Hand-over after a visit to a school supplier that sells classroom sets to teachers, mostly online.

They want a brick-built wheeled teaching robot with an arm, made of pinned beams. Pupils from ten up build it, program it and take it apart within lessons, by hand. They expect to sell 100,000 a year and want a factory cost near 65 euros. A lost or broken piece must be replaceable alone.

- **Storage:** it stands in a tray of 220 x 140 x 190 mm (length, width, height) with the arm anywhere in its travel. At most 800 g.
- **Driving:** level desks and floors, at 0.3 m/s or more, turning round within a 250 mm circle.
- **Arm:** raises 40 g at least 50 mm from its shoulder, through at least 90 degrees.
- **Sensing:** follows 20 mm tape, tells colour cards apart, and stops for an object ahead.
- **Power:** two hours at 6 W average, 7.3 V nominal like their other sets. It recharges overnight from a computer's USB port through the schools' micro-USB leads. The battery changes without tools, but pupils must never reach the cells. EN 62115 applies.
- **Abuse:** pupils push it along, and hold a wheel or the arm until the motor stalls. It falls off 0.75 m desks. It may come apart, but no piece may break.

It must join the beams that schools already own. Those have an 8 mm pitch and are one 8 mm module thick. Their round holes are 4.9 mm, with mouths 6.2 mm across and 0.8 mm deep, and they take 4.8 mm cross axles.

The maker is a toy company with its own toolroom, moulding, metal casting, presswork, machining, welding, printing and electronics assembly. It has regular suppliers of sheet metal, extrusions, rubber, motors, batteries and cables.

The designer's answer:

I use x to the rear from the tower's middle and z up from the floor.

## What the lessons ask of it

- **Energy:** 6 W for 2 h is 12 Wh.
- **Arm:** 0.040 kg x 9.81 x 0.059 m = 0.023 N m. The arm itself, at an estimated 45 g and taken at full reach, adds 0.026 N m.
- **Driving:** pulling away at 1 m/s² takes 0.70 kg x 1 x 0.028 m = 0.020 N m over both wheels. The hard case is a pupil's hand, so stall sizes the gears.

Two wheels and an arm need three motors. Two floor sensors and one forward sensor bring the count to six sockets.

## Fitting a robot into the tray

| Choice | Taken | Alternative | Why it loses |
|---|---|---|---|
| Steering | two driven wheels, tail ball | steered axle at the same 56 mm wheelbase | at 35° lock it sweeps 2 x (80 + 63) = 286 mm |
| Hub | upright behind the tower | flat on the tower | lifts the arm by 32: 171 + 32 = 203 mm high |
| Hub | as above | inside the tower | 24 mm between the frames, for a 32 mm hub |
| Reduction | two planetary stages and a bevel pair | worm | can lock when a pupil pushes the robot |
| Arm motor | across the robot | along it | tail overhangs the upper frame by 24 mm |
| Arm drive | 3:1 outside the motor | direct | tip runs at 1.1 m/s instead of 0.38 |
| Joints | friction pins | screws | need tools, and break pieces in a fall |

The drive motors are 39.8 high and centred on the wheel axis, so a 40 mm wheel would set them on the floor. A 56 mm wheel leaves 8.1. Two 7 x 11 frames and four blocks form the tower: the lower frame sits on the motors and the upper one carries the arm.

## One gear train, three motors

The cost aim decides this. All three motors are brushed cans with the same ring, suns, planets, carriers, liners and output. Only the shells, cans and boards differ, so each gear tool serves at least 300,000 pieces a year.

Each planetary stage gives 1 + 32/10 = 4.2, and the bevel pair 24/10. Together that is 42.3:1.

- **Wheel speed:** 7400 / 42.3 = 175 rpm free, or 0.51 m/s. I estimate 0.40 m/s under load.
- **Wheel stall:** the bridge limits current to 1.1 A. (1.1 - 0.12) A x 8.7 mN m/A x 42.3 x 0.72 is 0.26 N m. I rate it at 0.25, against 0.08 working.
- **Bevel pinion:** 0.25 / (2.4 x 0.9) = 0.116 N m, or 45 N at its 2.55 mm mean radius. With a form factor of 0.25, the teeth see 45 / (2.34 x 0.51 x 0.25) = 151 N/mm². That is too much for acetal, so this one piece is die-cast zinc. Its mate is glass-filled nylon with stouter teeth.
- **Wheel joint:** two pins, 16 apart, carry 0.25 / 0.016 = 16 N each in shear.

The output turns in plain bores in both head halves. A ring magnet and encoder give its angle.

## An arm that tries to lift its own supports

Three bent fingers share a cross axle at z 108. Their tips stand 59 from it. Six-hole legs would reach 51, which barely clears the 50 asked for, so I use seven. A 12-tooth pinion drives the 36-tooth arm gear, and mitre gears turn the drive from the motor.

Arm stall is (0.84 - 0.09) A x 7.9 mN m/A x 127 x 0.61 = 0.46 N m. Working torque is 0.09, against the 0.049 needed.

At stall the countershaft carries 0.46 / (3 x 0.9) = 0.17 N m. The mitre teeth lift it with 0.17 / 0.0051 = 33 N and the arm gear with 28 N. Because the mitre overhangs, the far support takes (33 x 35 + 28 x 8) / 16 = 86 N. A pin lets go at about 20 N along its length. That support is therefore a tee, whose stem is pinned crosswise to a small frame held under the arm motor.

## Seeing tape and obstacles

The colour sensors look down from 8.1 mm, 96 apart, one on each side of the tape. A black tube through the lens limits each view to about 10 mm, half the tape's width. The ultrasonic sensor hangs on friction pins, so pupils can tilt it. It is set 33° down, which meets the floor about 70 mm ahead.

## Power and cables

The 7.3 V, 2.1 Ah pack holds 15.3 Wh. Its case is welded shut and latches into the hub. Motors plug into the hub's upper edge and sensors into the lower one, on 250 mm six-core ribbons. No cable crosses a driven joint. A resettable fuse in each motor cuts a lasting stall.

## What is made of what

At this volume nearly everything is moulded. Walls are drafted by 0.5°, beams are cored out between their holes, and frames take side cores for their cross holes.

| Pieces | Material | Process |
|---|---|---|
| Beams, frames, blocks, fingers, levers, jaws, nose | ABS, stiff and true to size | injection moulding |
| Pins, connectors, bushes, sleeve, clip | PA6, which flexes as lips snap in | injection moulding |
| 2- and 5-module cross axles, 12-tooth pinion | acetal | injection moulding |
| Arm gear, mitre gears, planets | PA6 | injection moulding |
| Ring gear, suns, sun carriers, liners | acetal, which slides well on PA6 and zinc | injection moulding |
| Output gear, disc | PA6-GF30 | injection moulding |
| Bevel pinion with carrier | zinc | die casting |
| 8-module cross axles | zinc | die casting, then tumbling, as a seam would scrape in the beams' holes |
| Wheel and tyre | ABS, TPU | two-shot moulding |
| Castor, motor, sensor, hub and battery shells; light tube, light grid, sensor face | ABS | injection moulding |
| Lenses, light rings, keys | PC | injection moulding |
| Boards | FR4 | assembled in house |

DC motors, magnets, encoders, transducers, cells, ball, sockets, ribbons and screws are bought.

## Building it, and taking it apart

The factory closes the motors, sensors, hub, battery and castor. Pupils then tie the drive motors together and press on the lower frame with its castor. Deck beams, nose, tower, arm motor and arm follow, then hub, cables and wheels. The 104 friction pins have lips ramped both ways, so any pinned piece should come off by hand.

## Against the brief

- **Tray:** met. 195 x 126 mm, and 171 mm high as the fingertips pass over the shoulder.
- **Mass:** met by estimate, 700 g.
- **Speed:** met by estimate, 0.40 m/s.
- **Turning circle:** met, about 220 mm, set by the hub's corners.
- **Arm:** met. In the upper jaw's front hole, 56 mm out, 40 g rises through all 105°. At the fingertips, 59 mm out, it rises through 77° and then passes over the shoulder.
- **Two hours at 6 W, 7.3 V:** met. 15.3 / 6 = 2.5 h.
- **Overnight charging:** met. 15.3 Wh / (5 V x 0.5 A x 0.85) = 7 h from a computer.
- **Battery without tools:** met, but slow. The hub must first be rocked off six pins, at about 20 N each, as its battery side faces the tower.
- **Cells out of reach, EN 62115:** welded case; to be tested.
- **Joins existing beams:** met in size, with 8 mm pitch, 4.9 holes, 6.2 x 0.8 mouths and 4.8 axles. The pins' grip, meant to be 20 N, is to be tested in the schools' own beams.
- **Single spares:** met for every building piece, as none is welded or glued to another.
- **Built, programmed and taken apart within lessons, by hand:** not shown. Pupils of ten must be timed at it, and the programming software isn't in the model yet.
- **Tape, cards, obstacles:** to be tested.
- **Pushed along:** to be tested. No stage of the gear train locks, but turning both motors takes 2 x 0.12 A x 8.7 mN m/A x 42.3 / 0.028 m = 3.2 N at the tyres, which carry only 2.5 N. Unless a hand presses down they will skid, which spares the gears.
- **Held to stall:** to be tested. The arm's axle is a weak spot. If all 0.46 N m leaves on one side of the gear, it sees 460 x 1.85 / 16.4 = 52 N/mm² in shear, too much for acetal. The cross beam that ties the fingers should share this between both sides. The countershaft is another: the mitre's 33 N, 35 - 16 = 19 mm outside the far support, bends it at 33 x 19 / 7.8 = 80 N/mm², more than acetal stands. Both of these 8-module axles are therefore cast in zinc, which yields near 200 N/mm², or 0.58 x 200 = 116 in shear. That brings a higher piece cost and about 10 g more in all. The mitre teeth are a third: 33 / (2.55 x 0.85 x 0.34) = 45 N/mm², about where moist PA6 yields, so they need the output gear's PA6-GF30.
- **Fall from a desk:** to be tested.
- **Cost:** not costed. The shared gear train, brushed motors and single metal gear serve it, but pieces, tools and assembly must be summed against the 65 euros before release.

I accept three trade-offs:

- The rear hub puts the centre of mass an estimated 36 mm behind the wheel axis. The ball then carries 36/56 of the weight and the wheels only 36%, so I claim no ramps.
- The holes in the fingertips come no lower than 121 mm, so loads are taken from a stand, not the floor.
- The jaws are pinned fast, as a powered grip would need a seventh socket.

design.py (build123d, millimetres) builds the pieces and their assembly, and ends with product, the parts list, where each made piece names the folder of its shop programs. Its other words: bodies: what moves as one, the first standing still; joins: how the copies of a body hold; joints: a tree, each at 0 in the pose drawn; couples: gears, screws, belts and cables; rolls: how it runs on the floor; cables: drawn only; order: each copy with the way it comes from, and how far; show: about six seconds of the product at work; slack: loose by nature, but captive; along: threaded on before the wire is fixed; in_place: wound, tied or threaded where it sits; yearly: how many are made in a year; spec: the ratings, loads, sizes and flows of such a product; drives: what moves each axis; tools: tool points with their payload. Part 1 of 3:

FILE: design.py
"""Brick-built teaching robot: two driven wheels, a tail ball and a pitching three-finger arm, on pinned beams."""
import math
from functools import cache

from build123d import *


# The building system: every hole, pin and axle has the sizes of the 8 mm beam standard; its friction fits need mould cavities held to 0.02
M = 8
PLAY = 0.1  # each face stands this far inside its module
BEAM_W, BEAM_H = 7.4, 7.8
HOLE_D, MOUTH_D, MOUTH_H = 4.9, 6.2, 0.8
SEAT = BEAM_H - MOUTH_H  # from a face to the ledge that a pin's lip catches behind
TUBE_D = 7.2
CORE_W, CORE_H = 5, 3  # the core-outs between holes
SADDLE_L, SADDLE_Z = 7.6, 2  # the core-outs over a cross tube
SLIT = 1.2
DRAFT, SHUT_OFF = 0.5, 3.5
WALL = 1.3
PIN_D, PIN_BORE, PIN_L = 4.8, 3.2, M - PLAY
LIP_D, LIP_L, LEAD_IN, LET_GO = 5.3, 0.75, 0.45, 0.2
COLLAR_D, COLLAR_L = 6, 0.7
RIB_D, RIB_W, RIB_L = 5, 0.8, 4.6  # friction ribs
SPLIT_W, SPLIT_L = 1.2, 4.5
RIDGE_LIP_D, WINDOW_L, WINDOW_X = 5.05, 7.6, 6.4  # a long pin's middle lip is low, as the legs beside its window are held at both ends
AXLE_D, BLADE, AXLE_GRIP = 4.8, 1.85, 0.04
BUSH_D, BUSH_H, BUSH_WAIST, BUSH_FLANGE = 7, 3.8, 6.3, 1
SLEEVE_D = 7.6
BEND = math.degrees(math.atan2(4, 3))  # bent beams follow a 3-4-5 triangle

# Outer gears: teeth and module
GEAR_TEETH, PINION_TEETH, MITRE_TEETH, MODULE = 36, 12, 12, 1
GEAR_SHIFT, GEAR_BACKLASH, GEAR_RIM_D, GEAR_CROWN = 0.3, 0.08, 29, 2.2
MITRE_BACK, BEVEL_TOE, BEVEL_TIP, BEVEL_ROOT = 8.2, 0.7, 1, 1.25  # bevel teeth have the full depth

# Wheel and castor
TYRE_D, TYRE_W, TYRE_EDGE_D, NUB_D, NUB_H = 56, 14, 52, 3.4, 1.2
RIM_D, RIM_BORE, RIDGE_D, RIDGE_W = 45.4, 42, 48, 2
WEB_D, SPOKE_W = 24, BEAM_W
BALL_D, BALL_PLAY = 19, 0.15
CUP_D, CUP_LOW, CUP_TOP = 22.6, 5, 21.5
CUP_WEB, CUP_PEG = 2, (10, 9)

# Nose
BUMPER_END = 5.5 * M - PLAY
BUMPER_NOSE, BUMPER_DROP, BUMPER_SKIN, CHEEK = 18.5, 13, 1.5, 2
CLIP_REACH, CLIP_GAP, CLIP_MOUTH = 13, 2, 1

# Angular motors: X from the output toward the cable, Z along the output
SIDE = 1.5 * M - PLAY
ROOM, BODY_ROOM = 10.55, 10.65
SEAM, SEAM_STEP, TAIL = 21, 2, 7.5 * M - PLAY
LARGE = dict(half=2.5 * M - PLAY, can=32, back=TAIL - WALL, seam=9, collar=24.2, bore=22.1)
MEDIUM = dict(half=SIDE, can=25, back=6.5 * M - 0.4, seam=5, collar=23.58, bore=21.6)
COLLAR_TOP, COLLAR_FLOOR = 15.3, SIDE - 0.15  # the collar's bore and floor clear the pins that stand in the disc, whose lips sweep 21.3
MARK = 0.25  # depth of shallow recesses and outlines
CATCH, CATCH_Z = (3.4, 1.6), 3.2
DISC_D, DISC_LOW, DISC_TOP, DISC_ARM = 23.6, 15.7, 2.5 * M - PLAY, 18.6
SUN_TEETH, PLANET_TEETH, RING_TEETH, FINE_MODULE, FINE_ANGLE = 10, 11, 32, 0.5, 25
FINE_TIP, FINE_ROOT, RING_TIP, FINE_BACKLASH = 0.95, 1.2, 0.8, 0.04  # contact ratios 1.23 at the sun and 1.39 at the ring
ORBIT = FINE_MODULE * (SUN_TEETH + PLANET_TEETH) / 2
STAGE, ROLL = 1 + RING_TEETH / SUN_TEETH, -RING_TEETH / PLANET_TEETH
BEVEL_TEETH, CROWN_TEETH, BEVEL_MODULE = 10, 24, 0.6  # contact ratio 1.43, and 1.15 with all play taken up; all gears and bearings are greased for life
BEVEL_THINNING, CROWN_THINNING = 0.02, 0.18  # in modules: the backlash comes off the wheel's stouter teeth
TURN = CROWN_TEETH / BEVEL_TEETH
SHAFT_D, SHAFT_FLATS, SHAFT_BORE, SHAFT_TOP = 7.6, 6.9, 5, 15.8
RUN = 0.2  # play on the diameter of a moulded bearing
CROWN_BACK, BOSS_Z, BOSS_D, SHOULDER_D = 5.1, 9, 10, 8.6
THRUST_Z, PULL_Z = BOSS_Z - 0.05, BOSS_Z - 0.15  # the output's shoulders: one takes the teeth's thrust, the other a pull on the wheel
MAGNET_D, MAGNET_BORE, MAGNET_Z, MAGNET_H = 12, 8.7, 5.8, 2.5
JOURNAL_D, JOURNAL_X, CARRIER_X, CARRIER_D, CARRIER_H = 7.4, 8.7, 12, 14, 1.5
THRUST_D, THRUST_X, CAST_DRAFT, SEAM_FLAT = 9, 7.8, 2.5, 0.1
LINER_W, LINER_R, LINER_X, LINER_L, LINER_PLAY, LINER_FIT = 9.85, 2, JOURNAL_X + 0.05, 3.15, 0.15, 0.05
EAR, BULKHEAD_W, BULKHEAD_T = (6, 12, 0.85), 12.8, 2.4
FACE_W, PILOT_D, PILOT_L, DISH = 2.5, 3, 2.4, 0.35
STUD_D, SPINDLE_FLAT, PRESS = 2.2, 1.6, 0.03
STAGE_X = (CARRIER_X + CARRIER_H + PLAY, CARRIER_X + 2 * CARRIER_H + FACE_W + 3 * PLAY)
RING_D, RING_PAD, RING_X, RING_L, RING_END = 20.6, 10, CARRIER_X + CARRIER_H + 0.5, 2 * FACE_W + CARRIER_H, 1.2
CAN_X, CAN_D, CAN_FLATS, CAN_BOSS_D, CAN_BOSS_H, SPINDLE_D, TAB_Z = RING_X + RING_L + RING_END, 20.4, 15.4, 6.15, 1.1, 2, 7.5  # flat cans, sizes 130 and 180, with their 2 mm shaft
TONGUE_Y, TONGUE_T, TONGUE_Z, TONGUE_END = 9.25, 1.2, 6, 42
BARB, BARB_X, BARB_L, BARB_Z, BARB_W = 0.5, 39, 2.4, 7.7, 2.2
PEG_D, PEG_L, PEG_PLAY, POST_D, POST_AT, WIDE_POST_X = 1.6, 2.5, 0.03, 4, 9.4, 15
HEAD_SCREW_D, HEAD_SCREW_L, HEAD_SCREW_Y, HEAD_SCREW_SEAT = 1.4, 12, 9.4, 7.5
ARMATURE_D, COMMUTATOR_D, COMMUTATOR_L = 13, 4, 4
GUIDE_Z, THIN_BOARD, SOLDER_ROOM = 3.5, 0.8, 1
MOTOR_BOARD = (19.4, 12)
ENCODER = (2, 7, 6)

# Flat cable: six cores
CORES, CORE_PITCH, CORE_D = 6, 1.25, 1.2
OUTLET = (1.6, 7.8)
RELIEF = (3, 9.4, 1.2)
HEADER, HEADER_HOLE = (3, 9.4, 2.3), 0.6  # 1.25 mm board-in connector
HEADER_SEAT = (HEADER[0] + 1, HEADER[1] + 1, 0.4)  # in the end wall of a motor's body

# Sensors: Z toward the back, pin holes along Y at Z = 0
COLOUR = dict(half=SIDE, seam=-11.5, front=-19.9, board=-14.4, hooks=(-7, 7), outlet=0, recess=0)
DISTANCE = dict(half=3.5 * M - PLAY, seam=-9, front=-25, board=-17, hooks=(-16, 16), outlet=6.4, recess=1.4)
BOARD_FLOAT = 0.15
SENSOR_STEP, HOOK_W, HOOK_RISE, HOOK_H = 2.3, 4, 2.4, 2
LENS_D, EYE_D, EYE_Y, MASK_D, MASK_W, HORN_D, HORN_H, FLANGE = 13, 13, 16, 17, 11, 10, 7, 1.1
SHADE_D, SHADE_BORE, SHADE_NOSE, APERTURE, LAMP_RADIUS = 7.2, 5.2, 5, 3.1, 4.7

# Hub: X along it, Y across, Z from its back to its face
HUB_L, HUB_W, HUB_H, HUB_SEAM = 11 * M - 2 * PLAY, 7 * M - 2 * PLAY, 4 * M, 24.6
HUB_CEILING = HUB_H - 1.4
BAY_L, BAY_W, BAY_H, DECK_T = 69, 37, 20.4, 1.3
BOARD_L, BOARD_W, BOARD_T = 84, 52, 1.2
BOARD_TOP = HUB_SEAM + BOARD_T
SCREWS = [(-29.5, -8), (-29.5, 8), (20, -14), (20, 14)]
SCREW_D, SCREW_PILOT, SCREW_BOSS_D, SPIGOT_D, SCREW_SEAT = 2.2, 1.75, 5.4, 4, 22.4
PORT_X, PORT_Y, PORT_W, PORT_H, PORT_DEPTH = (-2 * M, 0, 2 * M), HUB_W / 2 - 0.2, 13, 4.6, 6.6
PORT_TURNS = (0, 180)  # all six sockets are alike; those of the lower row are turned round, with their lands
PLUG = (15.6, 7.6, 7)
NOSE = (10.6, 3)
USB, USB_Z, LAMP_D, LAMP_Y = (7.6, 5.4, 2.8), 28.2, 1.6, -8
USB_X = WALL + 0.2 - HUB_L / 2
LEG, LEG_HOLE, USB_LEGS, PORT_LEG = 0.5, 0.9, [(x, y) for x in (1.8, 4.6) for y in (-3.4, 3.4)], (PORT_W / 2 + 0.25, 3.9)  # the sockets' shells are soldered through the board
PIXELS, PIXEL_X, GRID_WALL, GRID_PEGS = 5, -M, 1, [(-20, -4), (4, 12)]
GRID_X, GRID_Y = [-26, *[PIXEL_X + (k - PIXELS / 2) * M for k in range(1, PIXELS + 1)]], [(k - PIXELS / 2) * M for k in range(PIXELS + 1)]
PANE = 1  # the face is of translucent white, and this thin over each pixel
RADIO_AT, RADIO_D = (-4 * M, 2 * M), 9.6
KEYS_X, KEY_D, ROCKER_D, ROCKER_L, ROCKER_W, ARROW_Y = 30.5, 14.2, 17.4, 40.4, 8, 15.5
SWITCH, PLUNGER_D, PLUNGER_H, KEY_TRAVEL = (4.2, 4.2, 2.5), 2.2, 1.4, 0.25
KEY_FLANGE, KEY_FLOAT, KEY_SEAT = 1, 0.25, HUB_H - 1  # the float keeps a key from pressing its switch at rest
KEY_TOP = KEY_SEAT - KEY_FLOAT
ROCKER_LOW = KEY_TOP - KEY_FLANGE
SWITCHES = [RADIO_AT, (KEYS_X, 0), (KEYS_X, ARROW_Y), (KEYS_X, -ARROW_Y)]
SPEAKER, SPEAKER_AT = (6, 15, 2), (38.5, 11)
CELLS, CONTACT, CONTACT_X = (60.5, 33.5, 16), (4, 9), -24  # the case leaves the cells 1.8 to swell
LID_T, LATCH_W, LATCH_Z = 1.2, 14, 12
NOTCH, NOTCH_X = (8.2, 7, 5), 38


def lean(depth):
    """How far a drafted wall leans over that depth."""
    return depth * math.tan(math.radians(DRAFT))


def polar(radius, degrees):
    return radius * math.cos(math.radians(degrees)), radius * math.sin(math.radians(degrees))


def both(*sizes):
    """The sizes with every choice of signs."""
    signed = [()]
    for size in sizes:
        signed = [(*s, v) for s in signed for v in ((-size, size) if size else (0,))]
    return signed


X, Y, Z = Vector(1, 0, 0), Vector(0, 1, 0), Vector(0, 0, 1)


def at(place, along=X, holes=Z):
    """A place with the piece's length along one way and its holes along another."""
    return Location(Plane(place, x_dir=along, z_dir=holes))


def facing(place, way):
    return Location(Plane(place, z_dir=way))


# Features that the pieces share
@cache
def pin_hole():
    """Through a beam, with a mouth on each face."""
    ledge = BEAM_H / 2 - MOUTH_H
    half = [(0, BEAM_H / 2 + PLAY), (MOUTH_D / 2 + 2 * lean(MOUTH_H), BEAM_H / 2 + PLAY), (MOUTH_D / 2, ledge), (HOLE_D / 2 + lean(ledge), ledge)]
    with BuildPart() as tool:
        with BuildSketch(Plane.XZ):
            Polygon(*half, (HOLE_D / 2, 0), *[(r, -z) for r, z in reversed(half)], align=None)
        revolve(axis=Axis.Z)
    return tool.part


@cache
def side_hole(depth=SEAT):
    """From a face at Z = 0 downward, on one core pin."""
    with BuildPart() as tool:
        with BuildSketch(Plane.XZ):
            Polygon((0, 3 * PLAY), (MOUTH_D / 2 + 2 * lean(MOUTH_H), 3 * PLAY), (MOUTH_D / 2, -MOUTH_H), (HOLE_D / 2 + lean(depth - MOUTH_H) / 2, -MOUTH_H), (HOLE_D / 2 - lean(depth - MOUTH_H) / 2, -depth), (0, -depth), align=None)
        revolve(axis=Axis.Z)
    return tool.part


@cache
def cross(blade=BLADE - AXLE_GRIP, across=AXLE_D - AXLE_GRIP):
    with BuildSketch() as section:
        Rectangle(2 * across, blade)
        Rectangle(blade, 2 * across)
        Circle(across / 2, mode=Mode.INTERSECT)
    return section.sketch


@cache
def axle_hole():
    """It grips along its middle, and opens toward both mouths."""
    with BuildPart() as tool:
        extrude(cross(), amount=BEAM_H / 2, both=True, taper=-DRAFT)
        with Locations(*[at((0, 0, z), X, Z * z) for z in (-BEAM_H / 2, BEAM_H / 2)]):
            add(taper(MOUTH_D, MOUTH_H), rotation=(180, 0, 0))
    return tool.part


@cache
def core_out(depth=CORE_H):
    """The waisted pocket between two holes, from a face at Z = 0 downward."""
    with BuildPart() as tool:
        with BuildSketch():
            Rectangle(CORE_W, CORE_W)
            with GridLocations(M, M, 2, 1):
                Circle(TUBE_D / 2, mode=Mode.SUBTRACT)
        extrude(amount=-depth, taper=DRAFT)
    return tool.part


@cache
def saddle():
    """The pockets above and below a cross tube that lies along Y."""
    with BuildPart() as tool:
        with Locations(*both(0, 0, SADDLE_Z + 1)):
            Box(SADDLE_L, CORE_W - 0.4, 2)
        Cylinder(TUBE_D / 2, M, rotation=(90, 0, 0), mode=Mode.SUBTRACT)
    return tool.part


@cache
def pocket(length, width, depth):
    """A drafted pocket from a face at Z = 0 downward."""
    with BuildPart() as tool:
        with BuildSketch():
            RectangleRounded(length, width, min(0.4, width / 4))
        extrude(amount=-depth, taper=DRAFT)
    return tool.part


@cache
def lip_room(height):
    """A slot that rises from Z = 0 round the lips of a pin, which lies along Y at that height."""
    lip = LIP_D / 2 + PLAY
    with BuildPart() as tool:
        with BuildSketch(Plane.XZ):
            Polygon((-lip - lean(height), 0), (lip + lean(height), 0), (lip, height), (-lip, height), align=None)
            with Locations((0, height)):
                Circle(lip)
        extrude(amount=SLIT, both=True)
        with Locations(at((0, 0, 0), X, -Z)):
            add(pocket(M, SLIT + 2 * lean(height), height + M / 2), mode=Mode.INTERSECT)
    return tool.part


@cache
def taper(diameter, height):
    """A drafted round boss or core pin from Z = 0 upward."""
    with BuildPart() as tool:
        Cone(diameter / 2, diameter / 2 - lean(height), height, align=(Align.CENTER, Align.CENTER, Align.MIN))
    return tool.part


@cache
def peg(length):
    """Stands that far to both sides of a parting at Z = 0, with a lead-in."""
    with BuildPart() as part:
        Cylinder(PEG_D / 2, 2 * length)
        chamfer(part.edges().filter_by(GeomType.CIRCLE).sort_by(Axis.Z)[0], 0.3)
    return part.part


@cache
def peg_hole(depth):
    """Six-sided, so that a peg that comes out large doesn't split the post. Pegs only locate."""
    with BuildPart() as tool:
        with BuildSketch():
            RegularPolygon((PEG_D + PEG_PLAY) / 2, 6, major_radius=False)
        extrude(amount=depth, both=True)
    return tool.part


@cache
def cross_boss(reach, floor):
    """Holds a pin hole along Y: round below, running up to the floor of its shell."""
    with BuildPart() as boss:
        with BuildSketch(Plane.XZ):
            Circle(TUBE_D / 2 - 0.05)
            Polygon((0.05 - TUBE_D / 2, 0), (TUBE_D / 2 - 0.05, 0), (TUBE_D / 2, floor), (-TUBE_D / 2, floor), align=None)
        extrude(amount=reach)
        split(bisect_by=Plane((0, -reach, floor), z_dir=(0, 1, math.tan(math.radians(DRAFT)))))
    return boss.part


@cache
def stem(modules=1, collar=True):
    """One end of a friction pin, along X from the middle of its collar. Its lips are ramped both ways: it is meant to pull out, at about 20 N."""
    tip = (modules - 1) * M + PIN_L
    root = [(COLLAR_L, PIN_D / 2), (COLLAR_L, COLLAR_D / 2), (0, COLLAR_D / 2)] if collar else [(0, PIN_D / 2)]
    lips = [spot for end, lip in ((tip, LIP_D), (tip - M, RIDGE_LIP_D))[:modules]
            for spot in ((end, PIN_D / 2 - PLAY * (end == tip)), (end - LEAD_IN, lip / 2), (end - LIP_L + LET_GO, lip / 2), (end - LIP_L, PIN_D / 2))]
    with BuildPart() as part:
        with BuildSketch():
            Polygon((0, PIN_BORE / 2 - lean(tip)), (tip, PIN_BORE / 2), *lips, *root, align=None)
        revolve(axis=Axis.X)
        with BuildSketch(*[Plane.YZ.offset((k + 0.5) * M) for k in range(modules)]):
            Circle(RIB_D / 2)
            Circle(PIN_D / 2 - 0.3, mode=Mode.SUBTRACT)
            Rectangle(2 * RIB_D, RIB_W, mode=Mode.INTERSECT)
        extrude(amount=RIB_L / 2, both=True)
        with Locations((tip, 0, 0)):
            Box(2 * SPLIT_L, SPLIT_W, M, mode=Mode.SUBTRACT)
        if modules > 1:
            with Locations((WINDOW_X, 0, 0)):
                Box(WINDOW_L, SPLIT_W, M, mode=Mode.SUBTRACT)
    return part.part


def beam(*legs, keyed=False):
    """Legs from one hole at the origin, each as (holes, direction). keyed: cross holes at the free ends."""
    ends = [Rot(0, 0, way) * Pos((holes - 1) * M, 0) for holes, way in legs]
    holes = [Pos(0, 0), *[Rot(0, 0, way) * Pos(k * M, 0) for count, way in legs for k in range(1, count - keyed)]]
    gaps = [Rot(0, 0, way) * Pos((k + 0.5) * M, 0) * face for count, way in legs for k in range(count - 1) for face in (Pos(0, 0, BEAM_H / 2), Rot(180, 0, 0) * Pos(0, 0, BEAM_H / 2))]
    with BuildPart() as part:
        with BuildSketch():
            for count, way in legs:
                with Locations(polar((count - 1) * M / 2, way)):
                    SlotCenterToCenter((count - 1) * M, BEAM_W, rotation=way)
        extrude(amount=BEAM_H / 2, both=True, taper=DRAFT)
        with Locations(*holes):
            add(pin_hole(), mode=Mode.SUBTRACT)
        if keyed:
            with Locations(*ends):
                add(axle_hole(), mode=Mode.SUBTRACT)
        with Locations(*gaps):
            add(core_out(), mode=Mode.SUBTRACT)
    return part.part


# Beams, frames and connectors
@cache
def make_beam(holes):
    return beam((holes, 0))


def make_finger():
    return beam((7, 0), (3, 180 + BEND), keyed=True)


def make_lever():
    return beam((5, 0), (3, 90))


def make_jaw():
    return beam((4, 0), (2, 90))


def make_tee():
    return beam((4, 180), (2, 0), (3, 90))


def frame(wide, long, upright, sideways):
    """upright: places of the holes along Z; sideways: places of the holes through the bars."""
    x_bar, y_bar = (wide - 1) * M / 2, (long - 1) * M / 2
    outward = [at((x, y, 0), *((Y * math.copysign(1, -x), Z) if abs(x) == x_bar else (X * math.copysign(1, y), Z))) for x, y in sideways]
    with BuildPart() as part:
        with BuildSketch():
            RectangleRounded(2 * x_bar + BEAM_H, 2 * y_bar + BEAM_H, BEAM_H / 2)
        extrude(amount=BEAM_H / 2, both=True, taper=DRAFT)
        with BuildSketch():
            Rectangle(2 * x_bar - BEAM_H, 2 * y_bar - BEAM_H)
            with Locations(*[place * Pos(0, -BEAM_H / 2) for place in outward]):
                Rectangle(MOUTH_D, 2 * MOUTH_H)  # the inner mouths run out to both faces
        extrude(amount=BEAM_H / 2, both=True, taper=-DRAFT, mode=Mode.SUBTRACT)
        with Locations(*upright):
            add(pin_hole(), mode=Mode.SUBTRACT)
        with Locations(*[facing((place * Pos(0, BEAM_H / 2)).position, Plane(place).y_dir) for place in outward]):
            add(side_hole(SEAT + PLAY), mode=Mode.SUBTRACT)
        with Locations(*[place * Pos(0, 0.3) for place in outward]):
            add(saddle(), mode=Mode.SUBTRACT)
    return part.part


FRAME_SIDEWAYS = [*[(x, k * M) for x in (-3 * M, 3 * M) for k in range(-4, 5, 2)], *[(k * M, y) for y in (-5 * M, 5 * M) for k in range(-2, 3, 2)]]
SMALL_FRAME_SIDEWAYS = both(M, 0)


def make_frame():
    return frame(7, 11, [*[(x, k * M) for x in (-3 * M, 3 * M) for k in range(-5, 6, 2)], *both(M, 5 * M)], FRAME_SIDEWAYS)


def make_small_frame():
    return frame(3, 5, [*both(M, 2 * M), *both(M, M), *both(0, 2 * M)], SMALL_FRAME_SIDEWAYS)


def make_block():
    """Three by three: five holes through its face, and one along Y in each corner."""
    with BuildPart() as part:
        with BuildSketch():
            with Locations(*both(0, SIDE - SEAT / 2)):
                Rectangle(4 * M, SEAT)
            Rectangle(2 * M - MOUTH_D, 2 * M)
        extrude(amount=BEAM_H / 2, both=True, taper=DRAFT)
        with BuildSketch(Plane.XZ):
            SlotCenterToCenter(2 * M, BEAM_H)
        extrude(amount=2 * M, both=True, mode=Mode.INTERSECT)
        with BuildSketch():
            SlotCenterToCenter(2 * M, BEAM_W)
        extrude(amount=BEAM_H / 2, both=True, taper=DRAFT)
        with Locations((0, 0), *both(M, 0), *both(0, M)):
            add(pin_hole(), mode=Mode.SUBTRACT)
        with Locations(*[at((x, 0, z), X, Z * z) for x, z in both(M / 2, BEAM_H / 2)]):
            add(core_out(), mode=Mode.SUBTRACT)
        with Locations(*[facing((x, y, 0), Y * y) for x, y in both(M, SIDE)]):
            add(side_hole(SEAT + PLAY), mode=Mode.SUBTRACT)
    return part.part


@cache
def make_connector(sides=(-1, 1)):
    """Holes along Z at its ends, one along Y between them, and two pins along Y on each of those sides."""
    with BuildPart() as part:
        with BuildSketch():
            SlotCenterToCenter(2 * M, BEAM_H)
        extrude(amount=BEAM_H / 2, both=True, taper=DRAFT)
        with Locations(*[at((x, side * M / 2, 0), Y * side) for x in (-M, M) for side in sides]):
            add(stem())
            with Locations((-0.7, 0, 0)):
                Cylinder(COLLAR_D / 2, 1.4, rotation=(0, 90, 0))
        with Locations(*both(M, 0)):
            add(pin_hole(), mode=Mode.SUBTRACT)
        add(pin_hole(), rotation=(90, 0, 0), mode=Mode.SUBTRACT)
        add(saddle(), mode=Mode.SUBTRACT)
    return part.part


PANEL_SIDEWAYS, PANEL_END = (-2 * M, 0, 2 * M), 5.5 * M - PLAY


def panel_lip_rooms():
    """Behind the end holes, open below; the middle ones run into the pockets behind them."""
    y = PANEL_END - SEAT - SLIT / 2
    return [Pos(x, side * (y - back), -BEAM_H / 2) * lip_room(BEAM_H / 2) for side in (-1, 1) for x, back in ((-M, 0), (0, 0), (0, 1), (M, 0))]


def make_panel():
    """Three by eleven, closed on top and hollow below."""
    end = PANEL_END
    with BuildPart() as part:
        with BuildSketch(Plane.XZ):
            RectangleRounded(2 * SIDE, BEAM_H, 3.2)
        extrude(amount=end, both=True)
        with Locations(*[at((0, y, -BEAM_H / 2), X, -Z) for y in (-4 * M, 4 * M)]):
            add(pocket(7.4, 6.4, BEAM_H - WALL), mode=Mode.SUBTRACT)
        with Locations(at((0, 0, -BEAM_H / 2), X, -Z)):
            add(pocket(2 * (SIDE - SEAT), 5 * M + 0.8, BEAM_H - WALL), mode=Mode.SUBTRACT)
        with Locations(*[at((x, y, -BEAM_H / 2), X, -Z) for x, y in both(M + 0.2, M) + both(M - 0.5, 3 * M)]):
            add(pocket(4, 6.8, BEAM_H - 2), mode=Mode.SUBTRACT)
        with Locations(*both(M, 4 * M), *both(0, 3 * M)):
            add(pin_hole(), mode=Mode.SUBTRACT)
        with Locations(*[facing((x, y, 0), X * x) for x in (-SIDE, SIDE) for y in PANEL_SIDEWAYS]):
            add(side_hole(SEAT + PLAY), mode=Mode.SUBTRACT)
        with Locations(*[facing((x, y, 0), Y * y) for x in (-M, 0, M) for y in (-end, end)]):
            add(side_hole(SEAT + PLAY), mode=Mode.SUBTRACT)
        add(panel_lip_rooms(), mode=Mode.SUBTRACT)
        with Locations(*[at((x, y, 0), X, Y * y) for x, y in both(M / 2, end)]):
            add(core_out(), mode=Mode.SUBTRACT)
    return part.part


def bumper_section(inset=0.0):
    """Flat on top behind the end holes, and curving down in front of them."""
    rear = 0.4 - BEAM_H / 2
    with BuildSketch() as section:
        with BuildLine():
            curve = TangentArc((-M, BEAM_H / 2 - inset), (-M - 2.9 + 0.7 * inset, 2.6 - 0.7 * inset), tangent=(-1, 0))
            skirt = TangentArc(curve @ 1, (inset - BUMPER_NOSE, -BUMPER_DROP), tangent=curve % 1)
            Polyline(skirt @ 1, (rear - 1.5 * (not inset), -BUMPER_DROP), (rear, -BEAM_H / 2), (rear, BEAM_H / 2 - inset), curve @ 0)
        make_face()
    return section.sketch


def lip_slots():
    """Room for the lips of the two pins that enter the bumper from behind."""
    return [at((BEAM_H / 2 - SEAT - SLIT / 2, y, -BUMPER_DROP), X, -Z) * pocket(SLIT + 0.3, LIP_D + 0.6, BUMPER_DROP + M / 2) for y in (-5 * M, 5 * M)]


def make_bumper():
    end = BUMPER_END
    with BuildPart() as cheek:
        with BuildSketch(Plane.XZ.offset(end - SEAT - 1)):
            with Locations((-M, 0)):
                Circle(BEAM_H / 2 - PLAY)
                Rectangle(5, BEAM_H - 2 * PLAY, align=(Align.MIN, Align.CENTER))
        extrude(amount=SEAT + 1)
        split(bisect_by=Plane((0, SEAT - end, BEAM_H / 2), z_dir=(0, -1, lean(1))))
        with BuildPart():
            with Locations((-M, CHEEK + WALL / 2 - end, BEAM_H / 2)):
                add(pocket(3 * M, WALL + 0.2, BUMPER_DROP + BEAM_H / 2))
            with BuildSketch(Plane.XZ):
                add(bumper_section())
            extrude(amount=end, mode=Mode.INTERSECT)
        with BuildSketch(Plane.XZ.offset(end - CHEEK - 0.3)):
            with Locations((-M - 3.4, -M)):
                Rectangle(1.1, 10)
        extrude(amount=CHEEK + 0.3)
    with BuildPart() as part:
        with BuildSketch(Plane.XZ):
            add(bumper_section())
            add(bumper_section(BUMPER_SKIN), mode=Mode.SUBTRACT)
        extrude(amount=end, both=True)
        with BuildSketch():
            Rectangle(BEAM_H, 2 * end)
        extrude(amount=BEAM_H / 2, both=True, taper=DRAFT)
        add(cheek.part)
        mirror(cheek.part, about=Plane.XZ)
        with Locations(*[facing((-M, y, 0), Y * y) for y in (-end, end)]):
            add(side_hole(SEAT + PLAY), mode=Mode.SUBTRACT)
        with Locations(*[facing((BEAM_H / 2, y, 0), X) for y in (-5 * M, 5 * M)]):
            add(side_hole(SEAT + PLAY), mode=Mode.SUBTRACT)
        add(lip_slots(), mode=Mode.SUBTRACT)
        with Locations(*both(0, 4 * M)):
            add(pin_hole(), mode=Mode.SUBTRACT)
        with Locations(*[at((0, k * 14.2, -BEAM_H / 2), X, -Z) for k in (-1.5, -0.5, 0.5, 1.5)]):
            add(pocket(BEAM_H - 2 * WALL, 13, BEAM_H - BUMPER_SKIN), mode=Mode.SUBTRACT)
    return part.part


# Pins, axles and bushes
@cache
def make_pin(modules=1):
    with BuildPart() as part:
        add(stem(modules))
        add(stem(), rotation=(0, 0, 180))
    return part.part


def spool(length):
    """The outside of a bush, along Z."""
    waist = length / 2 - BUSH_FLANGE
    with BuildPart() as part:
        Cylinder(BUSH_D / 2, length)
        with BuildSketch(Plane.XZ):
            with Locations((BUSH_WAIST / 2, 0)):
                Rectangle(1, 2 * waist, align=(Align.MIN, Align.CENTER))
        revolve(axis=Axis.Z, mode=Mode.SUBTRACT)
    return part.part


def make_stop_pin():
    with BuildPart() as part:
        add(stem(2, collar=False))
        with Locations(facing((-BEAM_H / 2, 0, 0), X)):
            add(spool(BEAM_H))
        with BuildSketch(Plane.YZ.offset(-BEAM_H)):
            add(cross())
        extrude(amount=BEAM_H - WALL, mode=Mode.SUBTRACT)
        with Locations((-BEAM_H / 2 - 0.5, 0, 0)):
            Box(BUSH_H, SLIT, M, mode=Mode.SUBTRACT)  # lets the bush give round an axle
    return part.part


def make_half_bush():
    with BuildPart() as part:
        add(spool(BUSH_H))
        extrude(cross(), amount=BUSH_H, both=True, mode=Mode.SUBTRACT)
    return part.part


@cache
def make_axle(modules):
    with BuildPart() as part:
        Cylinder(AXLE_D / 2, modules * M - 2 * PLAY, rotation=(0, 90, 0))
        chamfer(part.edges().filter_by(GeomType.CIRCLE), 0.5)
        with BuildSketch(Plane.YZ):
            add(cross(BLADE, 2 * AXLE_D))
        extrude(amount=modules * M, both=True, mode=Mode.INTERSECT)
    return part.part


def make_sleeve():
    with BuildPart() as part:
        with BuildSketch():
            Circle(SLEEVE_D / 2)
        extrude(amount=BEAM_H / 2, both=True, taper=DRAFT)
        add(pin_hole(), mode=Mode.SUBTRACT)
    return part.part


def make_clip():
    """A spool on a pin, with two jaws along X that hold a flat cable."""
    with BuildPart() as part:
        Cylinder(BEAM_W / 2 - 0.25, BEAM_H)
        with Locations(*both(0, 0, (BEAM_H - BUSH_FLANGE) / 2)):
            Cylinder(BEAM_H / 2, BUSH_FLANGE)
        with Locations((2, 0, 0)):
            Box(CLIP_REACH - 2, BEAM_W - 2, BEAM_H, align=(Align.MIN, Align.CENTER, Align.CENTER))
        with Locations(at((CLIP_REACH, 0, 0), Y, X)):
            add(pocket(2 * M, CLIP_GAP, CLIP_REACH - M / 2 - 0.5), mode=Mode.SUBTRACT)
        with Locations(*[(CLIP_REACH - 0.7, 0, z) for z in (-CLIP_MOUTH / 2 - 0.6, CLIP_MOUTH / 2 + 0.6)]):
            Cylinder(0.6, BEAM_W - 2, rotation=(90, 0, 0))  # beads that keep the cable in
        add(pin_hole(), mode=Mode.SUBTRACT)
    return part.part


# Gears
def tooth_angle(radius, teeth, module, angle, shift, backlash):
    """Half the angle that an involute tooth takes up at that radius."""
    pitch, alpha = module * teeth / 2, math.radians(angle)
    roll = math.acos(min(1, pitch * math.cos(alpha) / radius))
    return math.degrees((math.pi / 2 + 2 * shift * math.tan(alpha)) / teeth - backlash / (2 * pitch) + math.tan(alpha) - alpha - math.tan(roll) + roll)


@cache
def toothed(teeth, module, angle=20, shift=0.0, tip=1.0, root=1.25, backlash=GEAR_BACKLASH):
    """A spur gear's outline with a tooth on X."""
    pitch = module * teeth / 2
    low, high = pitch + (shift - root) * module, pitch + (shift + tip) * module
    start = max(low, pitch * math.cos(math.radians(angle)))
    flank = [(r, tooth_angle(r, teeth, module, angle, shift, backlash)) for r in (start, 0.6 * start + 0.4 * high, high)]
    with BuildSketch() as outline:
        with BuildLine():
            for k in range(teeth):
                mid, step = k * 360 / teeth, 360 / teeth
                for side in (-1, 1):
                    ThreePointArc(*[polar(r, mid + side * half) for r, half in flank])
                    if start > low:
                        Line(polar(low, mid + side * flank[0][1]), polar(start, mid + side * flank[0][1]))
                ThreePointArc(*[polar(high, mid + side * flank[2][1]) for side in (-1, 0, 1)])
                ThreePointArc(polar(low, mid + flank[0][1]), polar(low, mid + step / 2), polar(low, mid + step - flank[0][1]))
        make_face()
    return outline.sketch


def bevel(teeth, mate, module, back, first_gap=0.0, thinning=0.1):
    """A straight bevel gear with its apex at the origin, reaching up to Z = back."""
    radius, height = module * teeth / 2, module * mate / 2
    cone = math.atan2(radius, height)
    virtual, out = teeth / math.cos(cone), Vector(math.cos(cone), 0, -math.sin(cone))
    heel = lambda depth: Vector(radius, 0, height) + out * depth * module
    tip, toe = heel(BEVEL_TIP), heel(-BEVEL_ROOT - 0.1) * BEVEL_TOE
    start = max(0.2 - BEVEL_ROOT, virtual / 2 * (math.cos(math.radians(FINE_ANGLE)) - 1))
    flank = []
    for depth in (-BEVEL_ROOT, start, 0, BEVEL_TIP + 0.15):
        r = module * (virtual / 2 + depth)
        u, v = polar(r, 180 / virtual - tooth_angle(r, virtual, module, FINE_ANGLE, 0, thinning * module))
        flank.append((u - module * virtual / 2, v))
    with BuildPart() as gap:
        for size in (BEVEL_TOE - 0.1, 1.5):
            with BuildSketch(Plane(heel(0) * size, x_dir=out, z_dir=heel(0))):
                with BuildLine():
                    left, right = ([(u * size, side * v * size) for u, v in flank] for side in (-1, 1))
                    Polyline(left[1], left[0], right[0], right[1])
                    ThreePointArc(*left[1:])
                    ThreePointArc(*right[1:])
                    Polyline(left[3], (left[3][0] + module * size, 0), right[3])
                make_face()
        loft(ruled=True)
    with BuildPart() as part:
        with BuildSketch(Plane.XZ):
            Polygon((0, toe.Z), (toe.X, toe.Z), (tip.X * BEVEL_TOE, tip.Z * BEVEL_TOE), (tip.X, tip.Z), (tip.X, back), (0, back), align=None)
        revolve(axis=Axis.Z)
        with PolarLocations(0, teeth, start_angle=first_gap):
            add(gap.part, mode=Mode.SUBTRACT)
    return part.part


def crowned(teeth, shift):
    """Spur teeth that are bevelled on both faces."""
    high = MODULE * (teeth / 2 + shift + 1)
    half = [(0, BEAM_H / 2), (high - 1.6, BEAM_H / 2), (high + PLAY, GEAR_CROWN)]
    with BuildPart() as part:
        with BuildSketch(Plane.XZ):
            Polygon(*half, *[(r, -z) for r, z in reversed(half)], align=None)
        revolve(axis=Axis.Z)
        extrude(toothed(teeth, MODULE, shift=shift), amount=M, both=True, mode=Mode.INTERSECT)
    return part.part


def make_gear():
    with BuildPart() as part:
        add(crowned(GEAR_TEETH, -GEAR_SHIFT))
        with BuildSketch():
            Circle(GEAR_RIM_D / 2)
            Circle(BEAM_H / 2 + 1, mode=Mode.SUBTRACT)
            with PolarLocations(M, 4):
                Circle(SLEEVE_D / 2, mode=Mode.SUBTRACT)
                Rectangle(2 * M, 2, mode=Mode.SUBTRACT)
        extrude(amount=BEAM_H / 2, both=True, taper=-DRAFT, mode=Mode.SUBTRACT)
        with PolarLocations(M, 4):
            add(pin_hole(), mode=Mode.SUBTRACT)
        add(axle_hole(), mode=Mode.SUBTRACT)
    return part.part


def make_pinion():
    with BuildPart() as part:
        add(crowned(PINION_TEETH, GEAR_SHIFT))
        add(axle_hole(), mode=Mode.SUBTRACT)
    return part.part


def make_mitre_gear():
    with BuildPart() as part:
        add(bevel(MITRE_TEETH, MITRE_TEETH, MODULE, MITRE_BACK, 180 / MITRE_TEETH))
        with Locations((0, 0, MITRE_BACK)):
            add(taper(BEAM_W, SIDE - MITRE_BACK))
        extrude(cross(), amount=SIDE, mode=Mode.SUBTRACT)
        with Locations(at((0, 0, SIDE), X, -Z)):
            add(taper(HOLE_D + 0.2, SIDE - MITRE_BACK), mode=Mode.SUBTRACT)
    return part.part


# Wheel and castor
@cache
def rim():
    half = [(RIM_BORE / 2 + 0.2, TYRE_W / 2), (RIM_D / 2 - 0.15, TYRE_W / 2), (RIM_D / 2, RIDGE_W / 2), (RIDGE_D / 2 - PLAY, RIDGE_W / 2)]
    with BuildPart() as part:
        with BuildSketch(Plane.XZ):
            Polygon((RIM_BORE / 2, 0), *half, (RIDGE_D / 2, 0), *[(r, -z) for r, z in reversed(half)], align=None)
        revolve(axis=Axis.Z)
        with Locations(at((0, RIM_D / 2 - 0.3, TYRE_W / 2))):
            add(taper(NUB_D, NUB_H), rotation=(180, 0, 0), mode=Mode.SUBTRACT)  # a notch that the tyre fills
    return part.part


def make_wheel():
    with BuildPart() as part:
        with BuildSketch():
            Rectangle(2 * RIM_D, SPOKE_W)
            Rectangle(SPOKE_W, 2 * RIM_D)
            Circle(RIM_BORE / 2 + 0.8, mode=Mode.INTERSECT)
        extrude(amount=BEAM_H / 2, both=True, taper=DRAFT)
        add(rim())
        Cylinder(WEB_D / 2, 4)
        with Locations(*both(0, 0, 2)):
            Cylinder(WEB_D / 2 - WALL, 4 - WALL - 0.1, mode=Mode.SUBTRACT)
        with BuildSketch():
            Rectangle(WEB_D + 2, SPOKE_W)
            Rectangle(SPOKE_W, WEB_D + 2)
        extrude(amount=BEAM_H / 2, both=True, taper=DRAFT)
        with Locations((0, 0), *both(M, 0), *both(0, M), *both(2 * M, 0), *both(0, 2 * M)):
            add(pin_hole(), mode=Mode.SUBTRACT)
        with Locations(*[Rot(0, 0, 90 * k) * at((1.5 * M, 0, z), X, Z * z) for k in range(4) for z in (-BEAM_H / 2, BEAM_H / 2)]):
            add(core_out(MARK), mode=Mode.SUBTRACT)
    return part.part


def make_tyre():
    with BuildPart() as part:
        with BuildSketch(Plane.XZ) as section:
            with BuildLine():
                tread = ThreePointArc((TYRE_EDGE_D / 2, -TYRE_W / 2), (TYRE_D / 2, 0), (TYRE_EDGE_D / 2, TYRE_W / 2))
                Polyline(tread @ 1, (RIM_BORE / 2 + 0.3, TYRE_W / 2), (RIM_BORE / 2 + 0.3, -TYRE_W / 2), tread @ 0)
            make_face()
            fillet(section.vertices().group_by(Axis.X)[-1], 1)
        revolve(axis=Axis.Z)
        add(rim(), mode=Mode.SUBTRACT)
        with Locations((0, RIM_D / 2 + 0.5, TYRE_W / 2)):
            Cylinder(NUB_D / 4, 2 * MARK, mode=Mode.SUBTRACT)  # a dimple in the nub
    return part.part


def make_castor_half():
    """Half of the cup round the ball, whose centre is the origin, with one lug; its parting is X = 0."""
    low, top, seat = CUP_LOW - BALL_D / 2, CUP_TOP - BALL_D / 2, BALL_D / 2 + BALL_PLAY
    lug = 3 * M - BALL_D / 2
    with BuildPart() as part:
        with BuildSketch(Plane.XZ):
            Circle(CUP_D / 2)
            with Locations((0, low)):
                Rectangle(CUP_D, CUP_D, align=(Align.MIN, Align.MIN), mode=Mode.INTERSECT)
        revolve(axis=Axis.Z)
        with BuildSketch(Plane.YZ):
            Polygon((-M - 2, -2), (M + 2, -2), (2 * M + 2, lug - M + 1), (2 * M, top), (-1.5 * M, top), (-1.5 * M, 2), align=None)
        extrude(amount=CUP_WEB)
        split(bisect_by=Plane.YZ)
        with BuildSketch(Plane.YZ):
            with Locations((2 * M, lug)):
                SlotCenterToCenter(M, BEAM_W, rotation=90)
        extrude(amount=BEAM_H / 2, both=True, taper=DRAFT)
        Sphere(seat, rotation=(0, 90, 0), mode=Mode.SUBTRACT)
        with Locations(*[at((0, 2 * M, lug + z), Y, X) for z in (-M / 2, M / 2)]):
            add(pin_hole(), mode=Mode.SUBTRACT)
        with Locations(*[at((x, 2 * M, lug), Z, X * x) for x in (-BEAM_H / 2, BEAM_H / 2)]):
            add(core_out(), mode=Mode.SUBTRACT)
        with Locations(facing((0, CUP_PEG[0], CUP_PEG[1]), X)):
            add(peg(CUP_WEB))
        with Locations(facing((0, -CUP_PEG[0], CUP_PEG[1]), X)):
            add(peg_hole(CUP_WEB), mode=Mode.SUBTRACT)
    return part.part


def make_ball():
    with BuildPart() as part:
        Sphere(BALL_D / 2)
    return part.part


# Angular motors
def seam_outline(size, start):
    """The white head seen along the output, from start to the stepped seam."""
    half, step = size["half"], size["seam"]
    edge = [(SEAM, half), (SEAM, step + SEAM_STEP), (SEAM + SEAM_STEP, step)]
    return [(start, half), (start, -half), *[(x, -y) for x, y in edge], *reversed(edge)]


def brow(front, top, radius):
    """A head half seen from the side: its front leans back and is rounded into its top."""
    with BuildSketch(Plane.XZ) as outline:
        Polygon((front, 0), (TAIL, 0), (TAIL, top), (front + 1.2 * lean(top), top), align=None)
        fillet(outline.vertices().group_by(Axis.Y)[-1].sort_by(Axis.X)[0], radius)
    return outline.sketch


def head_room(size):
    half = size["half"]
    with BuildPart() as room:
        with BuildSketch():
            with Locations((WALL - half, 0)):
                Rectangle(TAIL, 2 * (half - WALL - MARK if half > SIDE else BODY_ROOM), align=(Align.MIN, Align.CENTER))
        extrude(amount=ROOM, taper=DRAFT)
        extrude(brow(WALL - half + 0.02, ROOM, BEAM_H / 2 - WALL), amount=half, both=True, mode=Mode.INTERSECT)
        add(head_lip_rooms(size))
    return room.part


def head_lip_rooms(size):
    return [at((x, y, 0), X) * lip_room(M) for x, y in both(M, size["half"] - SEAT - SLIT / 2)]


def head_marks(size, output):
    """The shallow pocket between the pin holes of each flank, and the catch marks beside the parting."""
    marks = [(0, M, M + 0.6, CORE_W - 0.4), *[(x, CATCH_Z, *CATCH) for x in (-M, M) if output]]
    return [at((x, y, z), X, Y * y) * pocket(length, width, MARK + lean(z)) for x, z, length, width in marks for y in (-size["half"], size["half"])]


def head_holes(size):
    return [facing((x, y, M), Y * y) for x, y in both(M, size["half"] - lean(M))]


def motor_head(size, output):
    """Half of the gear head, from the parting at Z = 0 upward. output: the half that carries the disc."""
    half = size["half"]
    wide = half > SIDE
    posts = [(-WIDE_POST_X if wide else -POST_AT, y) for y in (-POST_AT, POST_AT)]
    with BuildPart() as part:
        with BuildSketch():
            Polygon(*seam_outline(size, -half), align=None)
        extrude(amount=SIDE, taper=DRAFT)
        extrude(brow(0.02 - half, SIDE, BEAM_H / 2), amount=half + 1, both=True, mode=Mode.INTERSECT)
        if output:
            with BuildSketch(Plane.XZ):
                Polygon((0, M), (size["collar"] / 2, M), (size["collar"] / 2 - lean(COLLAR_TOP - M), COLLAR_TOP), (0, COLLAR_TOP), align=None)
            revolve(axis=Axis.Z)  # the collar under the disc
            with Locations((0, 0, COLLAR_FLOOR)):
                Cone(size["bore"] / 2, size["bore"] / 2 + lean(M), M, align=(Align.CENTER, Align.CENTER, Align.MIN), mode=Mode.SUBTRACT)
        add(head_marks(size, output), mode=Mode.SUBTRACT)
        add(head_room(size), mode=Mode.SUBTRACT)
        with BuildPart() as bosses:
            with Locations(*[at((x, y, M), X * y) for x, y in both(M, half - 0.4)]):
                add(cross_boss(SEAT - 0.4, ROOM - M + 0.4))
            with BuildSketch(Plane.XZ):
                with Locations((0.4 - half, 0)):
                    RectangleRounded(TAIL, 2 * SIDE - 0.8, BEAM_H / 2 - 0.3, align=(Align.MIN, Align.CENTER))
            extrude(amount=half, both=True, mode=Mode.INTERSECT)
        with Locations((0, 0, BOSS_Z)):
            Cylinder(BOSS_D / 2, ROOM + PLAY - BOSS_Z, align=(Align.CENTER, Align.CENTER, Align.MIN))
        with BuildPart() as bulkhead:  # holds the liner that bears the bevel pinion
            with BuildSketch(Plane.XY.offset(ROOM + PLAY)):
                with Locations((CARRIER_X - PLAY / 2, 0)):
                    Rectangle(BULKHEAD_T, BULKHEAD_W, align=(Align.MAX, Align.CENTER))
            extrude(amount=-ROOM - PLAY, taper=DRAFT)
            with BuildSketch(Plane.YZ):
                RectangleRounded(LINER_W + LINER_FIT, LINER_W + LINER_FIT, LINER_R)
            extrude(amount=CARRIER_X, mode=Mode.SUBTRACT)
            add(head_lip_rooms(size), mode=Mode.SUBTRACT)
        with Locations(*[((CARRIER_X + RING_X) / 2 - 0.25, y, ROOM + PLAY) for y in (-3, 3)]):
            add(pocket(RING_X - CARRIER_X + 0.3, 1.6, 2.4))  # stops the ring gear
        with Locations(*[at((x, y, ROOM if wide else M - 2), X, -Z) for x, y in posts]):
            add(taper(POST_D, ROOM if wide else M - 2))
        if wide:
            with Locations(*[((SEAM + RING_X) / 2 - 0.5, y, ROOM + PLAY) for y in (-BODY_ROOM - 0.3, BODY_ROOM + 0.3)]):
                add(pocket(SEAM - RING_X + 0.6, WALL, ROOM + PLAY))
            with Locations(*[at((-2 * M, y, ROOM), X, -Z) for y in (-2 * M, 2 * M)]):
                add(taper(TUBE_D - 0.4, ROOM - SIDE + SEAT))
            with Locations(*[(-2 * M, y, SIDE) for y in (-2 * M, 2 * M)]):
                add(side_hole(SEAT + PLAY), mode=Mode.SUBTRACT)
        for side in (-1, 1):
            outer = TONGUE_Y + TONGUE_T
            with BuildSketch(Plane.XY.offset(ROOM)):
                Polygon(*[(x, side * y) for x, y in ((RING_X, TONGUE_Y), (TONGUE_END, TONGUE_Y), (TONGUE_END, outer), (SEAM - 0.3, outer), (SEAM - 0.3, outer + 0.6), (RING_X, outer + 0.6))][::side], align=None)
            extrude(amount=TONGUE_Z - ROOM, taper=DRAFT)
            with BuildSketch(Plane.XY.offset(BARB_Z)):
                Polygon(*[(x, side * y) for x, y in ((BARB_X, outer - 0.3), (BARB_X + BARB_L, outer - 0.3), (BARB_X + BARB_L, outer - 0.1), (BARB_X + 0.5, outer + BARB), (BARB_X, outer + BARB))][::side], align=None)
            extrude(amount=BARB_W / 2, both=True)
        with Locations(*head_holes(size)):
            add(side_hole(SEAT + PLAY), mode=Mode.SUBTRACT)
        with Locations((0, 0, ROOM)):
            Cylinder((SHAFT_D + RUN) / 2, M / 2, mode=Mode.SUBTRACT)
        with Locations(*both(0, HEAD_SCREW_Y)):
            Cone(1.7, 1.7 + lean(ROOM), ROOM, align=(Align.CENTER, Align.CENTER, Align.MIN))
            if output:
                add(taper(0.8 * HEAD_SCREW_D + 0.03, HEAD_SCREW_L - HEAD_SCREW_SEAT + 0.8), mode=Mode.SUBTRACT)
            else:
                with Locations((0, 0, HEAD_SCREW_SEAT - WALL)):
                    Cone(2.35, 2.4, ROOM - HEAD_SCREW_SEAT + WALL, align=(Align.CENTER, Align.CENTER, Align.MIN))
                add(taper(HEAD_SCREW_D + 0.25, HEAD_SCREW_SEAT), mode=Mode.SUBTRACT)
                with Locations(at((0, 0, SIDE), X, -Z)):
                    add(taper(2.95, SIDE - HEAD_SCREW_SEAT), mode=Mode.SUBTRACT)
        with Locations(*posts):
            if output:
                add(peg(PEG_L))
            else:
                add(peg_hole(PEG_L + 0.3), mode=Mode.SUBTRACT)
    return part.part


def make_large_head():
    return motor_head(LARGE, True)


def make_large_head_back():
    return motor_head(LARGE, False)


def make_medium_head():
    return motor_head(MEDIUM, True)


def make_medium_head_back():
    return motor_head(MEDIUM, False)


def motor_room(size):
    """The hollow of the body, with the ribs that key and stop the DC motor and the seat of the cable's connector. Its end follows the body's rounded edges."""
    stop = CAN_X + size["can"] + PLAY
    with BuildPart() as room:
        with Locations(at((SEAM - 1, 0, 0), Y, -X)):
            add(pocket(2 * BODY_ROOM, 2 * BODY_ROOM, size["back"] - SEAM + 1))
            if size["back"] < TAIL - WALL:
                add(pocket(2 * (SIDE - SEAT - SLIT - 1), 2 * BODY_ROOM - 1, TAIL - WALL - SEAM + 1))
        with BuildSketch(Plane.XZ):
            RectangleRounded(2 * (TAIL - WALL), 2 * BODY_ROOM, BEAM_H / 2 - WALL)
        extrude(amount=SIDE, both=True, mode=Mode.INTERSECT)
        with Locations(at((size["back"], 0, 0), Z, -X)):
            add(pocket(*HEADER_SEAT))
        for y, z in both(1, GUIDE_Z):
            with Locations(at((TAIL, y * (CAN_FLATS / 2 + PLAY - lean(TAIL - stop) + 2.5), z), Y, X)):
                add(pocket(5, 1.8, TAIL - CAN_X - 4), mode=Mode.SUBTRACT)
            with Locations(at((TAIL, y * (MOTOR_BOARD[1] / 2 + 0.2 + 1.5), z), Y, X)):
                add(pocket(3, 1.8, TAIL - stop), mode=Mode.SUBTRACT)
    return room.part

def tail_lip_slots(size):
    """Room for the lips of pins in the tail, where no flank pocket gives it."""
    return [at((TAIL - SEAT - 0.7, y, 0), X, Y * y) * pocket(1.5, LIP_D + 0.4, SEAT) for y in (-SIDE, SIDE) if size["half"] == SIDE]


def motor_body(size):
    half = size["half"]
    rail = half - M / 2 + PLAY
    with BuildPart() as part:
        with Locations((SEAM, 0, 0)):
            Box(TAIL - SEAM, 2 * half, 2 * SIDE, align=(Align.MIN, Align.CENTER, Align.CENTER))
        fillet(part.edges().filter_by(Axis.Y).group_by(Axis.X)[-1], BEAM_H / 2)
        with BuildSketch():
            Polygon(*seam_outline(size, 0), align=None)
        extrude(amount=2 * M, both=True, mode=Mode.SUBTRACT)
        add(motor_room(size), mode=Mode.SUBTRACT)
        with Locations(*[at((TAIL, y, z), Z, X) for y, z in both(half - SEAT - SLIT / 2, M + 2.1)]):
            add(pocket(10.2, SLIT, 7.2), mode=Mode.SUBTRACT)
        with Locations(*[facing((7 * M, y, z), Y * y) for y, z in both(half, M)]):
            add(side_hole(SEAT + PLAY), mode=Mode.SUBTRACT)
        with Locations(*[facing((TAIL, y, 0), X) for y in (-rail, rail)]):
            add(side_hole(SEAT + PLAY), mode=Mode.SUBTRACT)
        add(tail_lip_slots(size), mode=Mode.SUBTRACT)
        with Locations(at((TAIL, 0, 0), Z, X)):
            add(pocket(*OUTLET, TAIL - size["back"] + 0.2), mode=Mode.SUBTRACT)
        with Locations(*[at((BARB_X + BARB_L / 2 + 0.1, y, z), X, Y * y) for y, z in both(half, BARB_Z)]):
            add(pocket(BARB_L + 0.6, BARB_W + 0.6, half - TONGUE_Y - 0.5), mode=Mode.SUBTRACT)
        if half > SIDE:
            depth = half - BODY_ROOM - WALL
            for y in (-half, half):
                with BuildSketch(Plane((0, y, 0), x_dir=X, z_dir=Y * y)):
                    with Locations((TAIL - SEAT, 0)):
                        Rectangle(TAIL - SEAT - SEAM - 1.5, 2 * (SIDE - SEAT), align=(Align.MAX, Align.CENTER))
                    with Locations((3 * M + 1.2, 0)):
                        Rectangle(5.4, 2 * BODY_ROOM)
                    with Locations((5 * M, 0)):
                        Rectangle(8.6, 2 * BODY_ROOM - 2.6)
                extrude(amount=-depth, taper=DRAFT, mode=Mode.SUBTRACT)
            for y, z in both(rail, SIDE):
                with BuildSketch(Plane((5 * M, y, z), x_dir=X, z_dir=Z * z)):
                    SlotCenterToCenter(2 * M, BEAM_W + 1)
                    SlotCenterToCenter(2 * M, TUBE_D, mode=Mode.SUBTRACT)
                extrude(amount=-MARK, mode=Mode.SUBTRACT)  # the outline of the rail
                with BuildSketch(Plane((5 * M, y, z), x_dir=X, z_dir=Z * z)):
                    Rectangle(2 * M - 2, MOUTH_D - 0.8)
                    with GridLocations(2 * M, M, 2, 1):
                        Circle(TUBE_D / 2 + 0.3, mode=Mode.SUBTRACT)
                extrude(amount=-WALL, taper=DRAFT, mode=Mode.SUBTRACT)
            with Locations(*[at((x, y, z), X, Z * z) for x in (4 * M, 6 * M) for y, z in both(rail, SIDE)]):
                add(side_hole(SEAT + PLAY), mode=Mode.SUBTRACT)
        with Locations(*[(6.5 * M + 1, 0, z) for z in (-SIDE, SIDE)]):
            Box(1.4, 2 * (half - SEAT - SLIT / 2), 0.5, mode=Mode.SUBTRACT)
    return part.part


def make_large_body():
    return motor_body(LARGE)


def make_medium_body():
    return motor_body(MEDIUM)


def shaft_end(grip=0.0):
    with BuildSketch() as section:
        Circle((SHAFT_D - 0.2 - grip) / 2)
        Rectangle(SHAFT_FLATS - grip, SHAFT_D, mode=Mode.INTERSECT)
    return section.sketch


def make_disc():
    foot = DISC_TOP - SEAT
    with BuildPart() as part:
        with BuildSketch(Plane.XY.offset(DISC_LOW)):
            Circle(DISC_D / 2)
        extrude(amount=DISC_TOP - DISC_LOW, taper=DRAFT)
        with BuildSketch(Plane.XY.offset(DISC_TOP)):
            Circle(DISC_D)
            Rectangle(DISC_D * 2, SPOKE_W, mode=Mode.SUBTRACT)
            Rectangle(SPOKE_W, DISC_D * 2, mode=Mode.SUBTRACT)
        extrude(amount=-1.6, taper=2 * DRAFT, mode=Mode.SUBTRACT)
        with BuildSketch(Plane.XY.offset(foot)):
            Rectangle(DISC_ARM, SPOKE_W)
            Rectangle(SPOKE_W, DISC_ARM)
            Circle(BOSS_D / 2)
        extrude(amount=DISC_LOW - foot, taper=-2 * DRAFT)
        with Locations(*[(x, y, DISC_TOP) for x, y in both(M, 0) + both(0, M)]):
            add(side_hole(SEAT + PLAY), mode=Mode.SUBTRACT)
        with BuildSketch(Plane.XY.offset(foot)):
            add(shaft_end(PRESS))
        extrude(amount=SHAFT_TOP - foot, taper=DRAFT, mode=Mode.SUBTRACT)
        with Locations((0, 0, foot)):
            Cone(SHAFT_D / 2 + 0.2, SHAFT_FLATS / 2 - 0.2, 0.7, align=(Align.CENTER, Align.CENTER, Align.MIN), mode=Mode.SUBTRACT)  # lead-in
        with Locations((0, 0, DISC_TOP - BEAM_H / 2)):
            add(axle_hole(), mode=Mode.SUBTRACT)
    return part.part


def make_output_gear():
    foot, floor = DISC_TOP - SEAT, 1.1 - BOSS_Z
    with BuildPart() as part:
        add(bevel(CROWN_TEETH, BEVEL_TEETH, BEVEL_MODULE, CROWN_BACK, 180 / CROWN_TEETH, CROWN_THINNING), rotation=(180, 0, 0))
        with BuildSketch(Plane.XZ):
            Polygon((0, -SIDE), (SHAFT_D / 2 - 0.3, -SIDE), (SHAFT_D / 2, 0.3 - SIDE), (SHAFT_D / 2, -THRUST_Z), (SHOULDER_D / 2 + 0.3, -THRUST_Z), (SHOULDER_D / 2 + 0.4, -CROWN_BACK + 0.5),
                    (SHOULDER_D / 2 + 0.3, -CROWN_BACK + 0.5), (SHOULDER_D / 2 + 0.2, MAGNET_Z), (SHOULDER_D / 2 + lean(PULL_Z - MAGNET_Z), MAGNET_Z), (SHOULDER_D / 2, PULL_Z),
                    (SHAFT_D / 2 + 0.015, PULL_Z), (SHAFT_D / 2 - 0.015, SIDE), (SHAFT_D / 2 - 0.1, foot), (0, foot), align=None)
        revolve(axis=Axis.Z)
        with BuildSketch(Plane.XY.offset(foot)):
            add(shaft_end())
        extrude(amount=SHAFT_TOP - foot, taper=DRAFT)
        with Locations(at((0, 0, SHAFT_TOP), X, -Z)):
            add(taper(SHAFT_BORE + 2 * lean(SHAFT_TOP - floor) - 0.1, SHAFT_TOP - floor), mode=Mode.SUBTRACT)
        extrude(Pos(0, 0, floor) * cross(), amount=-floor - SIDE, taper=-DRAFT, mode=Mode.SUBTRACT)
        with Locations((0, 0, -SIDE)):
            add(taper(HOLE_D + 0.4, MOUTH_H), mode=Mode.SUBTRACT)
    return part.part
